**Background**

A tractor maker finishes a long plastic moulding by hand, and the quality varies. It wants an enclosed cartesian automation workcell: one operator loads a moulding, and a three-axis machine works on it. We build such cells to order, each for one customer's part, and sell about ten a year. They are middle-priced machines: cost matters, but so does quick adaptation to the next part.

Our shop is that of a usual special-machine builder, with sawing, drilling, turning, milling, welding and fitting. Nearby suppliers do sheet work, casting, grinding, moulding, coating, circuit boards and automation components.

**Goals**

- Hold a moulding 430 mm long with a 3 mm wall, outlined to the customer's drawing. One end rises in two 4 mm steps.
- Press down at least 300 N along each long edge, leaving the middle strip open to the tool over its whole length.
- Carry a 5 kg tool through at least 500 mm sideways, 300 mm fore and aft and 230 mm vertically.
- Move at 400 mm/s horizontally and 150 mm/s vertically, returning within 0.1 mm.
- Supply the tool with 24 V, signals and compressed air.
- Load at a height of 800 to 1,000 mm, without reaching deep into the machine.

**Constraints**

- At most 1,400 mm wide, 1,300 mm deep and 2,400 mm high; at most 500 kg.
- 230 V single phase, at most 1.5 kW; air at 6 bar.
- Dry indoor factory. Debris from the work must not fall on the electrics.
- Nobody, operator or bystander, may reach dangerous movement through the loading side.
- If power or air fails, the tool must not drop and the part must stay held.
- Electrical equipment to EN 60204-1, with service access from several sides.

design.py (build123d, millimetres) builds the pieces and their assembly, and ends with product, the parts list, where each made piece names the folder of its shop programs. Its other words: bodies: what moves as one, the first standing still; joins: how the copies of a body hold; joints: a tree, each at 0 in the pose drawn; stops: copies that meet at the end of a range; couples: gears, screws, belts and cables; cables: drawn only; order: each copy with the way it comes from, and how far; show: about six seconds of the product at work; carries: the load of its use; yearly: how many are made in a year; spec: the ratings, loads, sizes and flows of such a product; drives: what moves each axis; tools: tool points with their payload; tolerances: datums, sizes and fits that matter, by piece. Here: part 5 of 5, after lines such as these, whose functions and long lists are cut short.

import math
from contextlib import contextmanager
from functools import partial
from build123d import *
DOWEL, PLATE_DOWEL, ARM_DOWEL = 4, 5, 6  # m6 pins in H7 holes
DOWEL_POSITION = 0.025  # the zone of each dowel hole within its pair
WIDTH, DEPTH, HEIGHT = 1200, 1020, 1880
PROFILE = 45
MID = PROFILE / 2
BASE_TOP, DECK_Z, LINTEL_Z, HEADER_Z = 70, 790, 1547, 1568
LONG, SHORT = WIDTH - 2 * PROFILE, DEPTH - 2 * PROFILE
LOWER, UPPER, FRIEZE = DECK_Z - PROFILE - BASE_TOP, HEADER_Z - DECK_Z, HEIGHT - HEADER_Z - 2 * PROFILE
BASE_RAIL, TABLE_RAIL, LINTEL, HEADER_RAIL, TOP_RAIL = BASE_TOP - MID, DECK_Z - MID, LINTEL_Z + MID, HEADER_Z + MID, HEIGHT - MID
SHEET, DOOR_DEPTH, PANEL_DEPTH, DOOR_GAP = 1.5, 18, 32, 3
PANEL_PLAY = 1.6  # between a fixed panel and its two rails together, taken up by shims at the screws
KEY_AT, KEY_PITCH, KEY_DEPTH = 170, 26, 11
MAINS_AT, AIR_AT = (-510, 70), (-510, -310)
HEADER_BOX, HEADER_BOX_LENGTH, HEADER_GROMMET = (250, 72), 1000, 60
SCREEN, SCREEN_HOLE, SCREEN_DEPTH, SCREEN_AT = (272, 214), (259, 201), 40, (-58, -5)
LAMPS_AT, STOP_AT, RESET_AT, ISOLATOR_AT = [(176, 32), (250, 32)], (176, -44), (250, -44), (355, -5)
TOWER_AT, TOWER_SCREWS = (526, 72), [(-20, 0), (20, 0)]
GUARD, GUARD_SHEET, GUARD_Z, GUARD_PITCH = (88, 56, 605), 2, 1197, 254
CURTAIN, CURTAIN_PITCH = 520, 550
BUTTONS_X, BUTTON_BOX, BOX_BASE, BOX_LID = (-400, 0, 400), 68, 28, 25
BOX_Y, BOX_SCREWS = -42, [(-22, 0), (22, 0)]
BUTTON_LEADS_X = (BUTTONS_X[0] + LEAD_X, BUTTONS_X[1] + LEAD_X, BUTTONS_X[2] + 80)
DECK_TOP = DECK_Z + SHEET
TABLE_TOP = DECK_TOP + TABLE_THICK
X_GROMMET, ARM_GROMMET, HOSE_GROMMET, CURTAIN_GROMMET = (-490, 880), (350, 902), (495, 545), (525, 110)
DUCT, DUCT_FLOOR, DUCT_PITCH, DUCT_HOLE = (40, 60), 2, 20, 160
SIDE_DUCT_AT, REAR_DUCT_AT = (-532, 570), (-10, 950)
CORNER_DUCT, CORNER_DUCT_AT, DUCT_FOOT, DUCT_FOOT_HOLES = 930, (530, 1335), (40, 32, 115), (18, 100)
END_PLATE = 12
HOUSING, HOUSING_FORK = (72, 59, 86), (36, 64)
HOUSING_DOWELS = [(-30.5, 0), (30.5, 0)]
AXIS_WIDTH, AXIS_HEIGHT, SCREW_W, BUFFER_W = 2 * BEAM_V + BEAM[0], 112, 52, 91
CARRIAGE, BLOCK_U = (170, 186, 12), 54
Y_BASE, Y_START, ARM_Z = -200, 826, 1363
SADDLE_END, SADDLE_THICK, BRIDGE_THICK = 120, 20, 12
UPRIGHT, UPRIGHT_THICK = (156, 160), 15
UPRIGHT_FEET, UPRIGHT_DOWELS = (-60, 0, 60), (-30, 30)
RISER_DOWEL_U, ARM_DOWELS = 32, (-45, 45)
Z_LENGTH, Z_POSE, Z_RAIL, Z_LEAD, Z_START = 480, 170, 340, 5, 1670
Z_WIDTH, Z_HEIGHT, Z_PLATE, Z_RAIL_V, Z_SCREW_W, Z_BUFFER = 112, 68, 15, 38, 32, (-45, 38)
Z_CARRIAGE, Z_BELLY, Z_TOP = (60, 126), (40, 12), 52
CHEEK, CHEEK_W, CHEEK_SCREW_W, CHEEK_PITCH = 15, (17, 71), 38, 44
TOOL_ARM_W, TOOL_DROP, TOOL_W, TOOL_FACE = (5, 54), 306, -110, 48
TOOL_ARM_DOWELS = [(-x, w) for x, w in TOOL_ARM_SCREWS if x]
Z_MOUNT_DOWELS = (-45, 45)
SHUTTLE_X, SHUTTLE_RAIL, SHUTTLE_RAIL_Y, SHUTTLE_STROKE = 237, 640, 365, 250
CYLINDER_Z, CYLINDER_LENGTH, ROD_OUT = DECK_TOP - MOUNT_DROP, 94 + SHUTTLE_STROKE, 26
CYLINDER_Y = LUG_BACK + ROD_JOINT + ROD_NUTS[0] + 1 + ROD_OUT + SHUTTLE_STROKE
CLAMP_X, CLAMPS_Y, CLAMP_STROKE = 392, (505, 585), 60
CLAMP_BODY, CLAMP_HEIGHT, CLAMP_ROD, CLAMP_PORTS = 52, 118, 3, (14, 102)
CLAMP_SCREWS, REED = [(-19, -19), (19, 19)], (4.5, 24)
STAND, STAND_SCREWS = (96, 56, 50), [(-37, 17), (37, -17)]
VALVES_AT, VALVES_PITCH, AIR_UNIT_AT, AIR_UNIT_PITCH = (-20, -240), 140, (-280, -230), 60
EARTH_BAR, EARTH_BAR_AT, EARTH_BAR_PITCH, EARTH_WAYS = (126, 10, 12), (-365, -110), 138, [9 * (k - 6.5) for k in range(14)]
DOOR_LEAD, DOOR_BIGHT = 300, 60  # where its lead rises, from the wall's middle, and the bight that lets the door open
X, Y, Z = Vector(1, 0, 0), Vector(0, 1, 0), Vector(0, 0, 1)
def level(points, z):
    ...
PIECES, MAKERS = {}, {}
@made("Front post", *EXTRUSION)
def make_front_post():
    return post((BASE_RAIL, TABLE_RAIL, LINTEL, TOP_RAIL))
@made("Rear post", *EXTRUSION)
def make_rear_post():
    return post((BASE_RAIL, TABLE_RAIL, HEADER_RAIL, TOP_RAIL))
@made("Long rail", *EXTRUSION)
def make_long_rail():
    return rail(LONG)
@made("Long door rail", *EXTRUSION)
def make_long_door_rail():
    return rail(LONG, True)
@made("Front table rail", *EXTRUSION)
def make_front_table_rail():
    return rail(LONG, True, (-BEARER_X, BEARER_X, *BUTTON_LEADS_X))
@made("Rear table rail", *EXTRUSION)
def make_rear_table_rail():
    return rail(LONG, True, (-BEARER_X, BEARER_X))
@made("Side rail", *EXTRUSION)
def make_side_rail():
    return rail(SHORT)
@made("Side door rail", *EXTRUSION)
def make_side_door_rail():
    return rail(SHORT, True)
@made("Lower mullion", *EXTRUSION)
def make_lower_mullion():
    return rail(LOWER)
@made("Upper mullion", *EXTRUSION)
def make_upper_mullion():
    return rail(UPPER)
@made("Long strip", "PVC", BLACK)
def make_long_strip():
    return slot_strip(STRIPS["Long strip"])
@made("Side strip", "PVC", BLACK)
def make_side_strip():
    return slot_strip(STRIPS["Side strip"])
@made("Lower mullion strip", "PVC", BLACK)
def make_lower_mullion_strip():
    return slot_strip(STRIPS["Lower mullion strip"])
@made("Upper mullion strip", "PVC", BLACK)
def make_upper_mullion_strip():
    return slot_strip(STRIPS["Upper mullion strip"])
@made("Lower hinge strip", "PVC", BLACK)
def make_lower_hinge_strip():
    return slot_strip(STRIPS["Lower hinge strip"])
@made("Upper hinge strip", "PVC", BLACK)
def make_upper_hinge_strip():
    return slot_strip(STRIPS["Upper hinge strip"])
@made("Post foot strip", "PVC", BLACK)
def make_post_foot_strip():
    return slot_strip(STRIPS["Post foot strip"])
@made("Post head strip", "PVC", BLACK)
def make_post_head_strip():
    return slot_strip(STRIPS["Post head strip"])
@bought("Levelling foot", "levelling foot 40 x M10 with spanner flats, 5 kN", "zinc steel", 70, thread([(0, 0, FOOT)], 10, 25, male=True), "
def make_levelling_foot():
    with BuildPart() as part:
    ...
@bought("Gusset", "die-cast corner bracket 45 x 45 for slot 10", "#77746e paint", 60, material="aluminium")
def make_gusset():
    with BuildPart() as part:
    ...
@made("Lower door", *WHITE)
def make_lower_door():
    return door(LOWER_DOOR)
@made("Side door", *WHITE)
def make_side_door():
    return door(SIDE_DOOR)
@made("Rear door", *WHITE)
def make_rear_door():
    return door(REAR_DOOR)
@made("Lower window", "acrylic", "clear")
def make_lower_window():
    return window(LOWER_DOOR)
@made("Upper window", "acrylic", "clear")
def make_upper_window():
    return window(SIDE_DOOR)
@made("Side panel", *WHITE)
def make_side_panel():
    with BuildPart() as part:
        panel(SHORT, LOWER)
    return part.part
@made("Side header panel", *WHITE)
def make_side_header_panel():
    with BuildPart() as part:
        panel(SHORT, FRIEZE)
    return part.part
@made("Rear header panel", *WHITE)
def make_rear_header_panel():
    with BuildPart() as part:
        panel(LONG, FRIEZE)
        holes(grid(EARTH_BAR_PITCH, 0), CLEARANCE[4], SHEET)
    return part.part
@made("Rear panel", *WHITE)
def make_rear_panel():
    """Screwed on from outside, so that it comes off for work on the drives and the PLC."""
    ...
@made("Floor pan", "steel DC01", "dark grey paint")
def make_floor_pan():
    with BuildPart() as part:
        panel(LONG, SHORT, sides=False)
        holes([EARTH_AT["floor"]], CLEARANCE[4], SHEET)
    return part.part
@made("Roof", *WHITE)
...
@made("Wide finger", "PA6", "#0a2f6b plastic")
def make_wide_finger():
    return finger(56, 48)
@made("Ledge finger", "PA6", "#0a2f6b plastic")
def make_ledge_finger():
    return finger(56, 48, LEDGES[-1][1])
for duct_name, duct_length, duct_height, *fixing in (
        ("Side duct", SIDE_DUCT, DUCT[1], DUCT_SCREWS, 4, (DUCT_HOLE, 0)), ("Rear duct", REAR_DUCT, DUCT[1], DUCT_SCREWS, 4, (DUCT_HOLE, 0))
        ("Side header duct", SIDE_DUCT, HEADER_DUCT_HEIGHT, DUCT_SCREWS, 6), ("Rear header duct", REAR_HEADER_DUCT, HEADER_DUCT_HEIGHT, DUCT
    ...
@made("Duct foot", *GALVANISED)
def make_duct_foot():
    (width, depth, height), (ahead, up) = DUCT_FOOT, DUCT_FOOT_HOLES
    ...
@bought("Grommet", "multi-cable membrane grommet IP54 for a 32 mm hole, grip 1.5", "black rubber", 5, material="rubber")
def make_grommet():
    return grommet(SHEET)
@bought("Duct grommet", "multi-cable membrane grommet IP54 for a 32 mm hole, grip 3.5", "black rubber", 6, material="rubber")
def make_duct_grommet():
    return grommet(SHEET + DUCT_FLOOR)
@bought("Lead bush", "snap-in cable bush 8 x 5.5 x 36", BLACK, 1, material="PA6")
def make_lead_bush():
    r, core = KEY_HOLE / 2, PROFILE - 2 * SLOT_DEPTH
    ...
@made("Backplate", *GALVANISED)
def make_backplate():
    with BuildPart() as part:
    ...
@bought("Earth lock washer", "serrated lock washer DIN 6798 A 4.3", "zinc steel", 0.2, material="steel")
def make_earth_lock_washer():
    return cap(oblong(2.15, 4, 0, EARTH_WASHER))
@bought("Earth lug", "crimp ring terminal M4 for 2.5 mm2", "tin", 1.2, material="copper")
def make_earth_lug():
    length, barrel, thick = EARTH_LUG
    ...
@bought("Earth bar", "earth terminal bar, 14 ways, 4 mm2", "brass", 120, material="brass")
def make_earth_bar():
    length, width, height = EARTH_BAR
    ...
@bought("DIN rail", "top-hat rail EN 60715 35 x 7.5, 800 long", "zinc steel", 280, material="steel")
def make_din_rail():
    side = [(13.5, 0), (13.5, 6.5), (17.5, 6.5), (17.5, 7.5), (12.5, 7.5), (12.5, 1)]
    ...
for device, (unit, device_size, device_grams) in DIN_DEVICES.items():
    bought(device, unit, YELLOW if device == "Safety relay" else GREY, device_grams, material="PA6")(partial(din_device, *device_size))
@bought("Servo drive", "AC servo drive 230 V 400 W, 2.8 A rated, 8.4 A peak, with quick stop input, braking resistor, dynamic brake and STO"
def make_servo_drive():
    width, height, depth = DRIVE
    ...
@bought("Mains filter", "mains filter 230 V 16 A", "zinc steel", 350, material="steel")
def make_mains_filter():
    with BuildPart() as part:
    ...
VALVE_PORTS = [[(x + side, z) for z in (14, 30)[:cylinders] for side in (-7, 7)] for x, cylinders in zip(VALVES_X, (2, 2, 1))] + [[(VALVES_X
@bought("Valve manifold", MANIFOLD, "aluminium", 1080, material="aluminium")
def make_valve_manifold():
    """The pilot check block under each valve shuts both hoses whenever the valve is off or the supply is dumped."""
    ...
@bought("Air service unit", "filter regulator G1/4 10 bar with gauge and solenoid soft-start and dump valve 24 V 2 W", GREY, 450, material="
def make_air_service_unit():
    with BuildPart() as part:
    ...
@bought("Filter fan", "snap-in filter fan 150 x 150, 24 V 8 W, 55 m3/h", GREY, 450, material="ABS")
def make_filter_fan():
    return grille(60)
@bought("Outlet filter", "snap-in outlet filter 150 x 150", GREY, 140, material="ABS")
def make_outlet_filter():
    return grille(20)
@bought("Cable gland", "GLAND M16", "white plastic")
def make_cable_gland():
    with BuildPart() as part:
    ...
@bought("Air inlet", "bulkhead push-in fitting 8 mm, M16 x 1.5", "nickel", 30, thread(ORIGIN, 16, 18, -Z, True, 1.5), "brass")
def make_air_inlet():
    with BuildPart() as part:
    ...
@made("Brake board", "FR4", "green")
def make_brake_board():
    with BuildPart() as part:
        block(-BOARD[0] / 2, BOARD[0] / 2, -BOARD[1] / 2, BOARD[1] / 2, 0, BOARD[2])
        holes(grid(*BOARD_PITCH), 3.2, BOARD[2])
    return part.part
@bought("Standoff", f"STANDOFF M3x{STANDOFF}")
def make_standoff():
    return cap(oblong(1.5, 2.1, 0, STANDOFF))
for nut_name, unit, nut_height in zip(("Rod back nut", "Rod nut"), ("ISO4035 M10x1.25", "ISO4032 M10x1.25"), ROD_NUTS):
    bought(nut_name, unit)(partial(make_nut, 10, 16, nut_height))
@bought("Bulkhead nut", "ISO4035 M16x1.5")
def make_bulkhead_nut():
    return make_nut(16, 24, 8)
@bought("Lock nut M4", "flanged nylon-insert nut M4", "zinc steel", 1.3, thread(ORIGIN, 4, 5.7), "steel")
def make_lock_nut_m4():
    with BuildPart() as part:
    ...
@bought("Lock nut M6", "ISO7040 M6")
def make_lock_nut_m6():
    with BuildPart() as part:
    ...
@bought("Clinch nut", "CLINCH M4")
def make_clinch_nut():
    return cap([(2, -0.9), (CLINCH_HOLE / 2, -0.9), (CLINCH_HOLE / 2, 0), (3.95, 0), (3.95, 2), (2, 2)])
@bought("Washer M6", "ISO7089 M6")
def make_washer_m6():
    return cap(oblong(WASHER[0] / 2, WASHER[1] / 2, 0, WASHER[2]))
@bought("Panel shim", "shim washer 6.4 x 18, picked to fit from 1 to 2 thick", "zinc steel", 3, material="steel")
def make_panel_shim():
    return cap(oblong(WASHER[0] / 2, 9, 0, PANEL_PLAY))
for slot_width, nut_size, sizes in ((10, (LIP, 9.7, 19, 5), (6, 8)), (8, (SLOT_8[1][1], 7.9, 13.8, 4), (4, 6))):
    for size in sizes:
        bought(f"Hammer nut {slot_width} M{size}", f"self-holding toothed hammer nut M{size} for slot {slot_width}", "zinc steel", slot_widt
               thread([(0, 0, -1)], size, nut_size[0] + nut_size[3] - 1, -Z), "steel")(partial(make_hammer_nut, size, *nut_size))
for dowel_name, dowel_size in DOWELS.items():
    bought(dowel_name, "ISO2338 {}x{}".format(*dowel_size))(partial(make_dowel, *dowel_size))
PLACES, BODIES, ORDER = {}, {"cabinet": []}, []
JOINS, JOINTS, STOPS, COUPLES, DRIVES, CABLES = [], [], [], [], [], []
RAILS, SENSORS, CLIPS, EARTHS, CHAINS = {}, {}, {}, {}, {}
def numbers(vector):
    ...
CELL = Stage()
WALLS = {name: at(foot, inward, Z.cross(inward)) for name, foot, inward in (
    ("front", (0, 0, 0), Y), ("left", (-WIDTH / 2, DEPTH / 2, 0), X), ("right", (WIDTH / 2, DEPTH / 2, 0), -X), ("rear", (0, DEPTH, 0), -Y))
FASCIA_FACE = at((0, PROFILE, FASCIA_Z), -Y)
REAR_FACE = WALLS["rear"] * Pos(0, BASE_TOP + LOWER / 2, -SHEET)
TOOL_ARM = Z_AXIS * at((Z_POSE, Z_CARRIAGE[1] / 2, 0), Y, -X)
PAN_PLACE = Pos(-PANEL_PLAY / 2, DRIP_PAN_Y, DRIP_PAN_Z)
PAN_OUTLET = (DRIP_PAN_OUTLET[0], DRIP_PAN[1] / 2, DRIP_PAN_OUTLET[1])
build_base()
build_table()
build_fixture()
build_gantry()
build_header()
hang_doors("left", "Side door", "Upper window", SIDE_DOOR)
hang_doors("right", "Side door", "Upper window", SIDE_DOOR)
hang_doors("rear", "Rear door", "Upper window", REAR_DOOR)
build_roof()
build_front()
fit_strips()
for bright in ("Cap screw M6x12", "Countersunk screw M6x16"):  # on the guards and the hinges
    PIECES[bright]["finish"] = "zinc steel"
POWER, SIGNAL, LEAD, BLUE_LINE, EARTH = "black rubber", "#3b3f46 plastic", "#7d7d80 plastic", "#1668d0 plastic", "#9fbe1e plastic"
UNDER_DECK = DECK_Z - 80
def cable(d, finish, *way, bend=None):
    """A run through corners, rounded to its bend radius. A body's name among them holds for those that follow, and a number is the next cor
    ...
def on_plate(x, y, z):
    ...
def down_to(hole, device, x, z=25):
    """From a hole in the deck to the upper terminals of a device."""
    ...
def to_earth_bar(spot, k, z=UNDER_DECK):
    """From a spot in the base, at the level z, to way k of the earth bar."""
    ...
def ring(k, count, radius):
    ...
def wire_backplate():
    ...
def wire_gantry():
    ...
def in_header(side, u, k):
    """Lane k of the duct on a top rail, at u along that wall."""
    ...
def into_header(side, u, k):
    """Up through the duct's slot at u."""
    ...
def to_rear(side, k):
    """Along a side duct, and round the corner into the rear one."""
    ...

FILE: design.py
def wire_cabinet():
    face, wall = CELL.on(FASCIA_FACE), CELL.on(WALLS["rear"])

    def riser(k):
        """Down the corner duct, along the rear duct and through the deck."""
        lane, (a, b) = in_header("rear", CORNER_DUCT_AT[0], k), ring(k, 13, 10.5) if k else (0, 0)
        x, run, hole = lane.X + lane.Z - TOP_RAIL, DECK_TOP + 36 + a, (REAR_DUCT_AT[0] + DUCT_HOLE - a, REAR_DUCT_AT[1] + b)
        return [(x, lane.Y, lane.Z), (x, lane.Y, run), (x - 80, hole[1], run), (*hole, run)], hole

    def along_right(k):
        mouth = in_header("right", 430, k)
        return [mouth - Z * 65, mouth, in_header("right", -395, k)]

    depth = -SHEET - HEADER_BOX[1] / 2
    start, (fall, hole) = face.point((ISOLATOR_AT[0] + 25, ISOLATOR_AT[1], depth)), riser(0)
    cable(10, POWER, start, 36, (LONG / 2 + 5, start.Y, start.Z), *along_right(0)[1:], *fall, *down_to(hole, "Terminal row", -350, 20), bend=31)
    for k, (point, back, device, x) in enumerate(((SCREEN_AT, SCREEN_DEPTH, "PLC", 270), (LAMPS_AT[0], 38, "PLC", 280), (LAMPS_AT[1], 38, "PLC", 290),
                                                  (STOP_AT, 38, "Safety relay", 168), (RESET_AT, 38, "Safety relay", 160)), 1):
        (a, b), (fall, hole) = ring(k, 5, 6), riser(k)
        way = [(*point, -back), (*point, -62), (300, HEADER_GROMMET + a, -62), (440, HEADER_GROMMET + a, depth + b), (540, HEADER_GROMMET + a, depth + b)]
        cable(4.5, LEAD, *map(face.point, way), *along_right(k)[1:], *fall, *down_to(hole, device, x))
    fall, hole = riser(6)
    cable(5, LEAD, (*TOWER_AT, HEIGHT + SHEET), (*TOWER_AT, TOP_RAIL), in_header("right", 400, 6), along_right(6)[-1], *fall, *down_to(hole, "PLC", 300))
    doors = [(side, s) for side in ("left", "rear", "right") for s in (-1, 1)]
    for k, (side, s) in enumerate(doors, 7):
        switch, (fall, hole) = CELL.on(WALLS[side] * Pos(s * KEY_AT, HEADER_Z, PROFILE)), riser(k)
        cable(4.5, BLUE_LINE, switch.point((90, -15, 13)), switch.point((110, -15, 13)), *into_header(side, s * KEY_AT + 110, k),
              *to_rear(side, k)[:1 if side == "right" else 2], *fall, *down_to(hole, "Safety relay", 229 - 9 * k, 40))

    def to_header_bar(k):
        way = wall.point((EARTH_WAYS[k], HEADER_Z + PROFILE + (FRIEZE - PANEL_PLAY) / 2, SHEET + EARTH_BAR[2] - 2))
        return [way - Y * 48, way]

    def from_duct(k):
        return [*into_header("rear", DUCT_PITCH * round(EARTH_WAYS[k] / DUCT_PITCH), 14)[::-1], *to_header_bar(k)]

    fall, hole = riser(13)
    cable(4, EARTH, *from_duct(13)[::-1], *fall, *to_earth_bar(hole, 13))
    cable(3, EARTH, *EARTHS["roof"], EARTHS["roof"][-1] - Z * 90, *to_header_bar(12))
    for k, name in ((11, "fascia"), (10, "header box")):
        cable(3, EARTH, *EARTHS[name], 16, *along_right(14)[:2], *to_rear("right", 14), *from_duct(k))
    for k, side in enumerate(("left", "rear", "right"), 6):
        cable(3, EARTH, *EARTHS[side + " header"], *into_header(side, 360, 14), *to_rear(side, 14), *from_duct(k))
    for k, (side, s) in enumerate(doors):
        sill = HEADER_Z + PROFILE + 10
        bight = [(0, HEADER_Z - 20), (0, sill), (DOOR_BIGHT, sill), (DOOR_BIGHT, sill + DOOR_BIGHT), (0, sill + DOOR_BIGHT)]
        loop = [CELL.on(WALLS[side]).point((s * (DOOR_LEAD + out), z, PROFILE + 8)) for out, z in bight]
        cable(3, EARTH, *EARTHS[f"{side} door {(s + 3) // 2}"], "cabinet", *loop, *into_header(side, s * DOOR_LEAD, 14), *to_rear(side, 14), *from_duct(k))
    foot, side_hole = GUARD_Z - CURTAIN / 2, (SIDE_DUCT_AT[0] - 10, SIDE_DUCT_AT[1] + DUCT_HOLE)
    cable(5, LEAD, (18 - LONG / 2, MID, foot), (18 - LONG / 2, MID, foot - 70), (side_hole[0], 130, DECK_TOP + 28), (*side_hole, DECK_TOP + 28),
          *down_to(side_hole, "Safety relay", 150), bend=24)
    cable(5, POWER, (LONG / 2 - 18, MID, foot), (LONG / 2 - 18, MID, foot - 70), (*CURTAIN_GROMMET, DECK_TOP + 45), *down_to(CURTAIN_GROMMET, "Safety relay", 140), bend=40)
    for k, (x, lead) in enumerate(zip(BUTTONS_X, BUTTON_LEADS_X)):
        way = [(x + 10, BOX_Y, TABLE_RAIL + 1), (lead, BOX_Y, TABLE_RAIL)] if x > 0 else [(x + 7, BOX_Y + 7, TABLE_RAIL + 2), (lead, BOX_Y + 18, TABLE_RAIL)]
        cable(4.5, POWER, *way, (lead, PROFILE + 14, TABLE_RAIL), *down_to((lead, PROFILE + 14), "Safety relay", 165 - 12 * k, 60))


def out_of_pan(k):
    """Through the grommet in the drip pan's rear wall."""
    (a, b), outlet = ring(k, 5, 7), CELL.on(PAN_PLACE).point(PAN_OUTLET)
    spot = outlet + Vector(a, 0, b)
    return [spot - Y * 25, spot + Y * 30], (spot.X, spot.Y + 30)


def bond_base():
    floor = EARTHS["floor"][-1].Z
    for k, name in enumerate(("front door 1", "front door 2", "right", "floor", "rear", "left")):
        x, y, z = EARTHS[name][-1]
        y += 60 * ("door" in name) - 80 * (name == "rear")
        loop = ["cabinet", (x - math.copysign(140, x), y, z - 40)] if "door" in name else [(x, y, z)]
        cable(3, EARTH, *EARTHS[name], *loop, *to_earth_bar((x, y), k, floor), bend=40)
    (way, hole), lug = out_of_pan(4), EARTHS["table"][-1]
    cable(3, EARTH, *EARTHS["table"], lug + Vector(0, 25, -25), (lug.X, way[0].Y, way[0].Z), *way, *to_earth_bar(hole, 7))
    cable(3, EARTH, *EARTHS["deck"], *to_earth_bar(tuple(EARTHS["deck"][-1])[:2], 9))
    cable(3, EARTH, *EARTHS["backplate"], *to_earth_bar((0, 0), 8, EARTHS["backplate"][-1].Z)[1:])


def along_side_duct(slot, z, a, b):
    """In by one of the side duct's slots, and along it to its grommet."""
    x, y, hole = SIDE_DUCT_AT[0] + a, SIDE_DUCT_AT[1] + slot * DUCT_PITCH, (SIDE_DUCT_AT[0] + a, SIDE_DUCT_AT[1] + DUCT_HOLE + b)
    return [(SIDE_DUCT_AT[0] + 45, y, DECK_TOP + z), (x, y, DECK_TOP + z), (*hole, DECK_TOP + z)], hole


def wire_cylinders():
    for k, (x, _, y) in enumerate(SHUTTLE_REEDS):
        start, (way, hole) = Vector(x + REED[0], CYLINDER_Y + y, CYLINDER_Z), out_of_pan(k)
        cable(3, LEAD, start, start + X * (13 + 12 * k), (start.X + 13 + 12 * k, way[0].Y, way[0].Z), *way, *down_to(hole, "PLC", 310 + 8 * k))
    for n, y in enumerate(CLAMPS_Y):
        for k, (dx, dy, z) in enumerate(CLAMP_REEDS):
            for s in (-1, 1):
                start = Vector(s * (CLAMP_X + dx + REED[0]), y + s * dy, TABLE_TOP + STAND[2] + z)
                if s > 0:
                    hole = (HOSE_GROMMET[0] - 2 + 4 * k, HOSE_GROMMET[1] - 11 + 22 * n)
                    way = [(*hole, start.Z - 30)]
                else:
                    way, hole = along_side_duct(4 * n - 3, 16 + 5 * k, *ring(2 * n + k - 1.5, 18, 11))
                cable(3, LEAD, start, start + X * (25 * s), *way, *down_to(hole, "PLC", 330 + 20 * n + 10 * k + 2.5 * s), bend=10)


def to_valve(hole, k, port):
    x, z = VALVE_PORTS[k][port]
    mouth = on_plate(VALVES_AT[0] + x, VALVES_AT[1] + 42, z)
    above = mouth + Z * (65 - z)
    return [(*hole, UNDER_DECK), (above.X + 130, above.Y, UNDER_DECK), above + X * 130, above, mouth]


def lay_hoses():
    inlet, unit = CELL.on(REAR_FACE).point((*AIR_AT, 18)), on_plate(AIR_UNIT_AT[0] - 40, AIR_UNIT_AT[1], 25)
    cable(8, BLUE_LINE, inlet, inlet - Y * 70, on_plate(320, -335, 5), on_plate(AIR_UNIT_AT[0] - 90, -335, 5), unit - Y * 50, unit)
    cable(8, BLUE_LINE, unit + Y * 80, on_plate(VALVES_AT[0] - 63, AIR_UNIT_AT[1], 25))
    for k, z in enumerate(SHUTTLE_PORTS):
        port, (way, hole) = Vector(-38.5, CYLINDER_Y + z, CYLINDER_Z), out_of_pan(2 + k)
        cable(6, (BLUE_LINE, POWER)[k], port, (hole[0], port.Y, port.Z), *way, *to_valve(hole, 2, k))
    for n, y in enumerate(CLAMPS_Y):
        for k, z in enumerate(CLAMP_PORTS):
            x, z, colour = CLAMP_X + CLAMP_BODY / 2 + 16, TABLE_TOP + STAND[2] + z, (BLUE_LINE, POWER)[k]
            hole = (HOSE_GROMMET[0] - 4 + 8 * k, HOSE_GROMMET[1] - 4 + 8 * n)
            cable(6, colour, (x, y, z), (hole[0] - 20, y, z), (*hole, z - 20), *to_valve(hole, n, k))
            way, hole = along_side_duct(4 * n - 5 + k, 30 + 10 * n, 3.5 - 7 * k, 8 * n - 4)
            cable(6, colour, (-x, y, z), (-x - 22, y, z), *way, *to_valve(hole, n, 2 + k), bend=18)


wire_backplate()
wire_gantry()
wire_cabinet()
bond_base()
wire_cylinders()
lay_hoses()


# ---------------------------------------------------------------- tolerances
def dowelled(seat, *pairs):
    """Datum A is the seat, B and C are the first pair of dowel holes. Each pair is drilled and reamed in one set-up on the mill."""
    points = [numbers(point) for pair in pairs for point in pair]
    return {"general": "ISO 2768-mK", "datums": [numbers(seat), *points[:2]], "features": [{"at": point, "size": "H7", "position": DOWEL_POSITION} for point in points]}


TOLERANCES = {
    "Bearing housing": dowelled((HOUSING_DOWELS[0][0], HOUSING[1] / 4, 0), level(HOUSING_DOWELS, DOWEL)),
    "Motor plate": dowelled((0, SCREW_W / 4, 0), [(v, SCREW_W + w, DOWEL) for v, w in HOUSING_DOWELS], [(v, ARM_DOWEL, END_PLATE / 2) for v in ARM_DOWELS]),
    "Z motor plate": dowelled((0, Z_SCREW_W / 4, 0), [(v, Z_SCREW_W + w, DOWEL) for v, w in HOUSING_DOWELS]),
    "Carriage plate": dowelled((0, 0, CARRIAGE[2]), level(RISER_DOWELS, CARRIAGE[2] / 2)),
    "Saddle": dowelled((0, 0, 0), level(RISER_DOWELS, SADDLE_THICK / 2), level(SADDLE_DOWELS, SADDLE_THICK / 2)),
    "Arm upright": dowelled((0, UPRIGHT[1] / 2, UPRIGHT_THICK), level(ARM_PINS, UPRIGHT_THICK / 2), [(v, PLATE_DOWEL, UPRIGHT_THICK / 2) for v in UPRIGHT_DOWELS]),
    "Bridge plate": dowelled((0, 0, BRIDGE_THICK), [(0, u, BRIDGE_THICK / 2) for u in Z_MOUNT_DOWELS], level(RISER_DOWELS, BRIDGE_THICK / 2)),
    "Z base": dowelled((Z_START - ARM_Z, 0, -Z_PLATE), level(Z_MOUNT_PINS, -Z_PLATE / 2)),
    "Z carriage": dowelled((0, Z_CARRIAGE[1] / 2, Z_SCREW_W), [(-x, Z_CARRIAGE[1] / 2 - DOWEL, w) for x, w in TOOL_ARM_DOWELS]),
    "Tool arm": dowelled((0, Z_SCREW_W, 0), level(TOOL_ARM_DOWELS, CHEEK / 2)),
}

if __name__ == "__main__":
    def copies_of(name):
        piece = MAKERS[name]()
        return [place * piece for place in PLACES[name]]

    assembly = Compound(children=[
        *copies_of("Front post"),  # Front post
        *copies_of("Rear post"),  # Rear post
        *copies_of("Long rail"),  # Long rail
        *copies_of("Long door rail"),  # Long door rail
        *copies_of("Front table rail"),  # Front table rail
        *copies_of("Rear table rail"),  # Rear table rail
        *copies_of("Side rail"),  # Side rail
        *copies_of("Side door rail"),  # Side door rail
        *copies_of("Lower mullion"),  # Lower mullion
        *copies_of("Upper mullion"),  # Upper mullion
        *copies_of("Long strip"),  # Long strip
        *copies_of("Side strip"),  # Side strip
        *copies_of("Lower mullion strip"),  # Lower mullion strip
        *copies_of("Upper mullion strip"),  # Upper mullion strip
        *copies_of("Lower hinge strip"),  # Lower hinge strip
        *copies_of("Upper hinge strip"),  # Upper hinge strip
        *copies_of("Post foot strip"),  # Post foot strip
        *copies_of("Post head strip"),  # Post head strip
        *copies_of("Levelling foot"),  # Levelling foot
        *copies_of("Gusset"),  # Gusset
        *copies_of("Lower door"),  # Lower door
        *copies_of("Side door"),  # Side door
        *copies_of("Rear door"),  # Rear door
        *copies_of("Lower window"),  # Lower window
        *copies_of("Upper window"),  # Upper window
        *copies_of("Side panel"),  # Side panel
        *copies_of("Side header panel"),  # Side header panel
        *copies_of("Rear header panel"),  # Rear header panel
        *copies_of("Rear panel"),  # Rear panel
        *copies_of("Floor pan"),  # Floor pan
        *copies_of("Roof"),  # Roof
        *copies_of("Deck"),  # Deck
        *copies_of("Blanking plug"),  # Blanking plug
        *copies_of("Drip pan"),  # Drip pan
        *copies_of("Hinge frame leaf"),  # Hinge frame leaf
        *copies_of("Hinge door leaf"),  # Hinge door leaf
        *copies_of("Lock housing"),  # Lock housing
        *copies_of("Lock spindle"),  # Lock spindle
        *copies_of("Lock cam"),  # Lock cam
        *copies_of("Lock body nut"),  # Lock body nut
        *copies_of("Door pull"),  # Door pull
        *copies_of("Door catch"),  # Door catch
        *copies_of("Door switch"),  # Door switch
        *copies_of("Door switch lid"),  # Door switch lid
        *copies_of("Switch key"),  # Switch key
        *copies_of("Fascia"),  # Fascia
        *copies_of("Header box"),  # Header box
        *copies_of("Touch screen"),  # Touch screen
        *copies_of("Screen glass"),  # Screen glass
        *copies_of("Screen clamp"),  # Screen clamp
        *copies_of("Pilot lamp"),  # Pilot lamp
        *copies_of("Pilot lamp cap"),  # Pilot lamp cap
        *copies_of("Reset button"),  # Reset button
        *copies_of("Reset button cap"),  # Reset button cap
        *copies_of("Stop button"),  # Stop button
        *copies_of("Stop button cap"),  # Stop button cap
        *copies_of("Start button"),  # Start button
        *copies_of("Start button cap"),  # Start button cap
        *copies_of("Panel nut"),  # Panel nut
        *copies_of("Isolator plate"),  # Isolator plate
        *copies_of("Isolator knob"),  # Isolator knob
        *copies_of("Isolator switch"),  # Isolator switch
        *copies_of("Tower light"),  # Tower light
        *copies_of("Green tier"),  # Green tier
        *copies_of("Amber tier"),  # Amber tier
        *copies_of("Red tier"),  # Red tier
        *copies_of("Tower cap"),  # Tower cap
        *copies_of("Curtain guard"),  # Curtain guard
        *copies_of("Sill guard"),  # Sill guard
        *copies_of("Lintel guard"),  # Lintel guard
        *copies_of("Button shroud"),  # Button shroud
        *copies_of("Light curtain"),  # Light curtain
        *copies_of("Button bracket"),  # Button bracket
        *copies_of("Button box"),  # Button box
        *copies_of("Gland box"),  # Gland box
        *copies_of("Button box lid"),  # Button box lid
        *copies_of("Table"),  # Table
        *copies_of("Gantry leg"),  # Gantry leg
        *copies_of("Gantry bed"),  # Gantry bed
        *copies_of("Part sensor"),  # Part sensor
        *copies_of("Cable tray"),  # Cable tray
        *copies_of("Y cable tray"),  # Y cable tray
        *copies_of("Cable hanger"),  # Cable hanger
        *copies_of("Y cable hanger"),  # Y cable hanger
        *copies_of("X chain lower run"),  # X chain lower run
        *copies_of("X chain upper run"),  # X chain upper run
        *copies_of("Y chain lower run"),  # Y chain lower run
        *copies_of("Y chain upper run"),  # Y chain upper run
        *copies_of("Loom clip"),  # Loom clip
        *copies_of("Lead clip"),  # Lead clip
        *copies_of("X rail"),  # X rail
        *copies_of("Y rail"),  # Y rail
        *copies_of("Z rail"),  # Z rail
        *copies_of("Shuttle rail"),  # Shuttle rail
        *copies_of("Guide block"),  # Guide block
        *copies_of("Shuttle block"),  # Shuttle block
        *copies_of("Servo stator"),  # Servo stator
        *copies_of("Servo rotor"),  # Servo rotor
        *copies_of("Brake servo stator"),  # Brake servo stator
        *copies_of("Brake servo rotor"),  # Brake servo rotor
        *copies_of("X ball screw"),  # X ball screw
        *copies_of("X ball nut"),  # X ball nut
        *copies_of("Y ball screw"),  # Y ball screw
        *copies_of("Y ball nut"),  # Y ball nut
        *copies_of("Z ball screw"),  # Z ball screw
        *copies_of("Z ball nut"),  # Z ball nut
        *copies_of("Thrust bearing inner"),  # Thrust bearing inner
        *copies_of("Thrust bearing outer"),  # Thrust bearing outer
        *copies_of("Idle bearing inner"),  # Idle bearing inner
        *copies_of("Idle bearing outer"),  # Idle bearing outer
        *copies_of("Circlip"),  # Circlip
        *copies_of("Bearing lock nut"),  # Bearing lock nut
        *copies_of("Coupling"),  # Coupling
        *copies_of("Bearing housing"),  # Bearing housing
        *copies_of("Bearing retainer"),  # Bearing retainer
        *copies_of("Bearing spacer"),  # Bearing spacer
        *copies_of("Long buffer rod"),  # Long buffer rod
        *copies_of("Short buffer rod"),  # Short buffer rod
        *copies_of("Buffer"),  # Buffer
        *copies_of("Motor plate"),  # Motor plate
        *copies_of("Idle plate"),  # Idle plate
        *copies_of("Z motor plate"),  # Z motor plate
        *copies_of("Z idle plate"),  # Z idle plate
        *copies_of("X cover"),  # X cover
        *copies_of("Y cover"),  # Y cover
        *copies_of("Z cover"),  # Z cover
        *copies_of("X beam"),  # X beam
        *copies_of("Y beam"),  # Y beam
        *copies_of("X nut strip"),  # X nut strip
        *copies_of("Y nut strip"),  # Y nut strip
        *copies_of("Carriage plate"),  # Carriage plate
        *copies_of("Nut bracket"),  # Nut bracket
        *copies_of("Riser"),  # Riser
        *copies_of("Saddle"),  # Saddle
        *copies_of("Arm upright"),  # Arm upright
        *copies_of("Arm rib"),  # Arm rib
        *copies_of("Bridge plate"),  # Bridge plate
        *copies_of("Limit sensor"),  # Limit sensor
        *copies_of("Z base"),  # Z base
        *copies_of("Z carriage"),  # Z carriage
        *copies_of("Z cheek"),  # Z cheek
        *copies_of("Tool arm"),  # Tool arm
        *copies_of("Tool socket"),  # Tool socket
        *copies_of("Tool plate"),  # Tool plate
        *copies_of("Fixture plate"),  # Fixture plate
        *copies_of("Corner block"),  # Corner block
        *copies_of("Nest"),  # Nest
        *copies_of("Shuttle lug"),  # Shuttle lug
        *copies_of("Cylinder mount"),  # Cylinder mount
        *copies_of("Shuttle reed switch"),  # Shuttle reed switch
        *copies_of("Shuttle cylinder"),  # Shuttle cylinder
        *copies_of("Shuttle piston rod"),  # Shuttle piston rod
        *copies_of("Floating joint"),  # Floating joint
        *copies_of("Clamp cylinder"),  # Clamp cylinder
        *copies_of("Clamp piston rod"),  # Clamp piston rod
        *copies_of("Clamp reed switch"),  # Clamp reed switch
        *copies_of("Cylinder stand"),  # Cylinder stand
        *copies_of("Shoulder screw"),  # Shoulder screw
        *copies_of("Bar cushion"),  # Bar cushion
        *copies_of("Finger pad"),  # Finger pad
        *copies_of("Front clamp bar"),  # Front clamp bar
        *copies_of("Rear clamp bar"),  # Rear clamp bar
        *copies_of("Finger"),  # Finger
        *copies_of("Wide finger"),  # Wide finger
        *copies_of("Ledge finger"),  # Ledge finger
        *copies_of("Side duct"),  # Side duct
        *copies_of("Side duct lid"),  # Side duct lid
        *copies_of("Rear duct"),  # Rear duct
        *copies_of("Rear duct lid"),  # Rear duct lid
        *copies_of("Side header duct"),  # Side header duct
        *copies_of("Side header duct lid"),  # Side header duct lid
        *copies_of("Rear header duct"),  # Rear header duct
        *copies_of("Rear header duct lid"),  # Rear header duct lid
        *copies_of("Corner duct"),  # Corner duct
        *copies_of("Corner duct lid"),  # Corner duct lid
        *copies_of("Duct foot"),  # Duct foot
        *copies_of("Grommet"),  # Grommet
        *copies_of("Duct grommet"),  # Duct grommet
        *copies_of("Lead bush"),  # Lead bush
        *copies_of("Backplate"),  # Backplate
        *copies_of("Earth lock washer"),  # Earth lock washer
        *copies_of("Earth lug"),  # Earth lug
        *copies_of("Earth bar"),  # Earth bar
        *copies_of("DIN rail"),  # DIN rail
        *copies_of("PLC"),  # PLC
        *copies_of("Safety relay"),  # Safety relay
        *copies_of("Power supply"),  # Power supply
        *copies_of("Contactor"),  # Contactor
        *copies_of("Breaker"),  # Breaker
        *copies_of("Terminal row"),  # Terminal row
        *copies_of("Servo drive"),  # Servo drive
        *copies_of("Mains filter"),  # Mains filter
        *copies_of("Valve manifold"),  # Valve manifold
        *copies_of("Air service unit"),  # Air service unit
        *copies_of("Filter fan"),  # Filter fan
        *copies_of("Outlet filter"),  # Outlet filter
        *copies_of("Cable gland"),  # Cable gland
        *copies_of("Air inlet"),  # Air inlet
        *copies_of("Brake board"),  # Brake board
        *copies_of("Standoff"),  # Standoff
        *copies_of("Rod back nut"),  # Rod back nut
        *copies_of("Rod nut"),  # Rod nut
        *copies_of("Bulkhead nut"),  # Bulkhead nut
        *copies_of("Lock nut M4"),  # Lock nut M4
        *copies_of("Lock nut M6"),  # Lock nut M6
        *copies_of("Clinch nut"),  # Clinch nut
        *copies_of("Washer M6"),  # Washer M6
        *copies_of("Panel shim"),  # Panel shim
        *copies_of("Hammer nut 10 M6"),  # Hammer nut 10 M6
        *copies_of("Hammer nut 10 M8"),  # Hammer nut 10 M8
        *copies_of("Hammer nut 8 M4"),  # Hammer nut 8 M4
        *copies_of("Hammer nut 8 M6"),  # Hammer nut 8 M6
        *copies_of("Dowel"),  # Dowel
        *copies_of("Plate dowel"),  # Plate dowel
        *copies_of("Riser dowel"),  # Riser dowel
        *copies_of("Arm dowel"),  # Arm dowel
        *copies_of("Button screw M10x30"),  # Button screw M10x30
        *copies_of("Cap screw M10x50"),  # Cap screw M10x50
        *copies_of("Button screw M4x10"),  # Button screw M4x10
        *copies_of("Button screw M6x12"),  # Button screw M6x12
        *copies_of("Cap screw M3x8"),  # Cap screw M3x8
        *copies_of("Button screw M4x6"),  # Button screw M4x6
        *copies_of("Button screw M4x8"),  # Button screw M4x8
        *copies_of("Button screw M6x16"),  # Button screw M6x16
        *copies_of("Button screw M4x12"),  # Button screw M4x12
        *copies_of("Countersunk screw M6x16"),  # Countersunk screw M6x16
        *copies_of("Cap screw M6x20"),  # Cap screw M6x20
        *copies_of("Countersunk screw M6x25"),  # Countersunk screw M6x25
        *copies_of("Cap screw M10x35"),  # Cap screw M10x35
        *copies_of("Cap screw M8x16"),  # Cap screw M8x16
        *copies_of("Countersunk screw M8x25"),  # Countersunk screw M8x25
        *copies_of("Cap screw M4x20"),  # Cap screw M4x20
        *copies_of("Cap screw M4x12"),  # Cap screw M4x12
        *copies_of("Cap screw M6x50"),  # Cap screw M6x50
        *copies_of("Cap screw M8x50"),  # Cap screw M8x50
        *copies_of("Countersunk screw M5x30"),  # Countersunk screw M5x30
        *copies_of("Countersunk screw M10x40"),  # Countersunk screw M10x40
        *copies_of("Cap screw M8x20"),  # Cap screw M8x20
        *copies_of("Cap screw M4x14"),  # Cap screw M4x14
        *copies_of("Cap screw M5x20"),  # Cap screw M5x20
        *copies_of("Cap screw M5x30"),  # Cap screw M5x30
        *copies_of("Cap screw M6x35"),  # Cap screw M6x35
        *copies_of("Cap screw M6x16"),  # Cap screw M6x16
        *copies_of("Button screw M6x8"),  # Button screw M6x8
        *copies_of("Cap screw M4x25"),  # Cap screw M4x25
        *copies_of("Countersunk screw M5x25"),  # Countersunk screw M5x25
        *copies_of("Cap screw M6x12"),  # Cap screw M6x12
    ])

TOOL_POINT = CELL.on(TOOL_ARM).point((-TOOL_DROP, TOOL_W, CHEEK / 2))
WORK_Y = sum(CLAMPS_Y) / 2 - TOOL_POINT.Y  # brings the tool between the clamp bars
product = {
    "name": "Enclosed cartesian automation workcell",
    "yearly": 10,
    "pieces": PIECES,
    "bodies": BODIES,
    "joins": JOINS,
    "joints": JOINTS,
    "stops": STOPS,
    "couples": COUPLES,
    "drives": DRIVES,
    "tools": [{"on": "Tool arm-1", "at": numbers(TOOL_POINT), "payload_kg": 5}],  # the bare tool face
    "cables": CABLES,
    "order": ORDER,
    "tolerances": TOLERANCES,
    "carries": [{"on": ["Tool arm-1"], "newtons": 50}],
    "show": [{"move": {"rear clamp": CLAMP_STROKE}, "seconds": 0.4},
             {"move": {"shuttle": SHUTTLE_STROKE}, "seconds": 1},
             {"move": {"front clamp": -CLAMP_STROKE, "rear clamp": 0, "X": -35, "Y": WORK_Y}, "seconds": 0.4},
             {"move": {"Z": -200}, "seconds": 1},
             {"move": {"X": 370}, "seconds": 1},
             {"move": {"Z": -60}, "seconds": 0.7},
             {"move": {"X": 150, "Y": -160, "Z": 0, "front clamp": 0, "rear clamp": CLAMP_STROKE}, "seconds": 0.6},
             {"move": {"X": 0, "Y": 0}, "seconds": 0.4},
             {"move": {"shuttle": 0}, "seconds": 1}],
    "spec": {"size": [1230, 1130, 2130],
             "grams": 450000,
             "volts": 230, "watts": 1500,
             "flows": [{"of": "air", "bar": 6, "bore": 2.5, "in": [-36, CYLINDER_Y + SHUTTLE_PORTS[1], CYLINDER_Z], "out": [0, CYLINDER_Y + SHUTTLE_STROKE, CYLINDER_Z]}]},
}
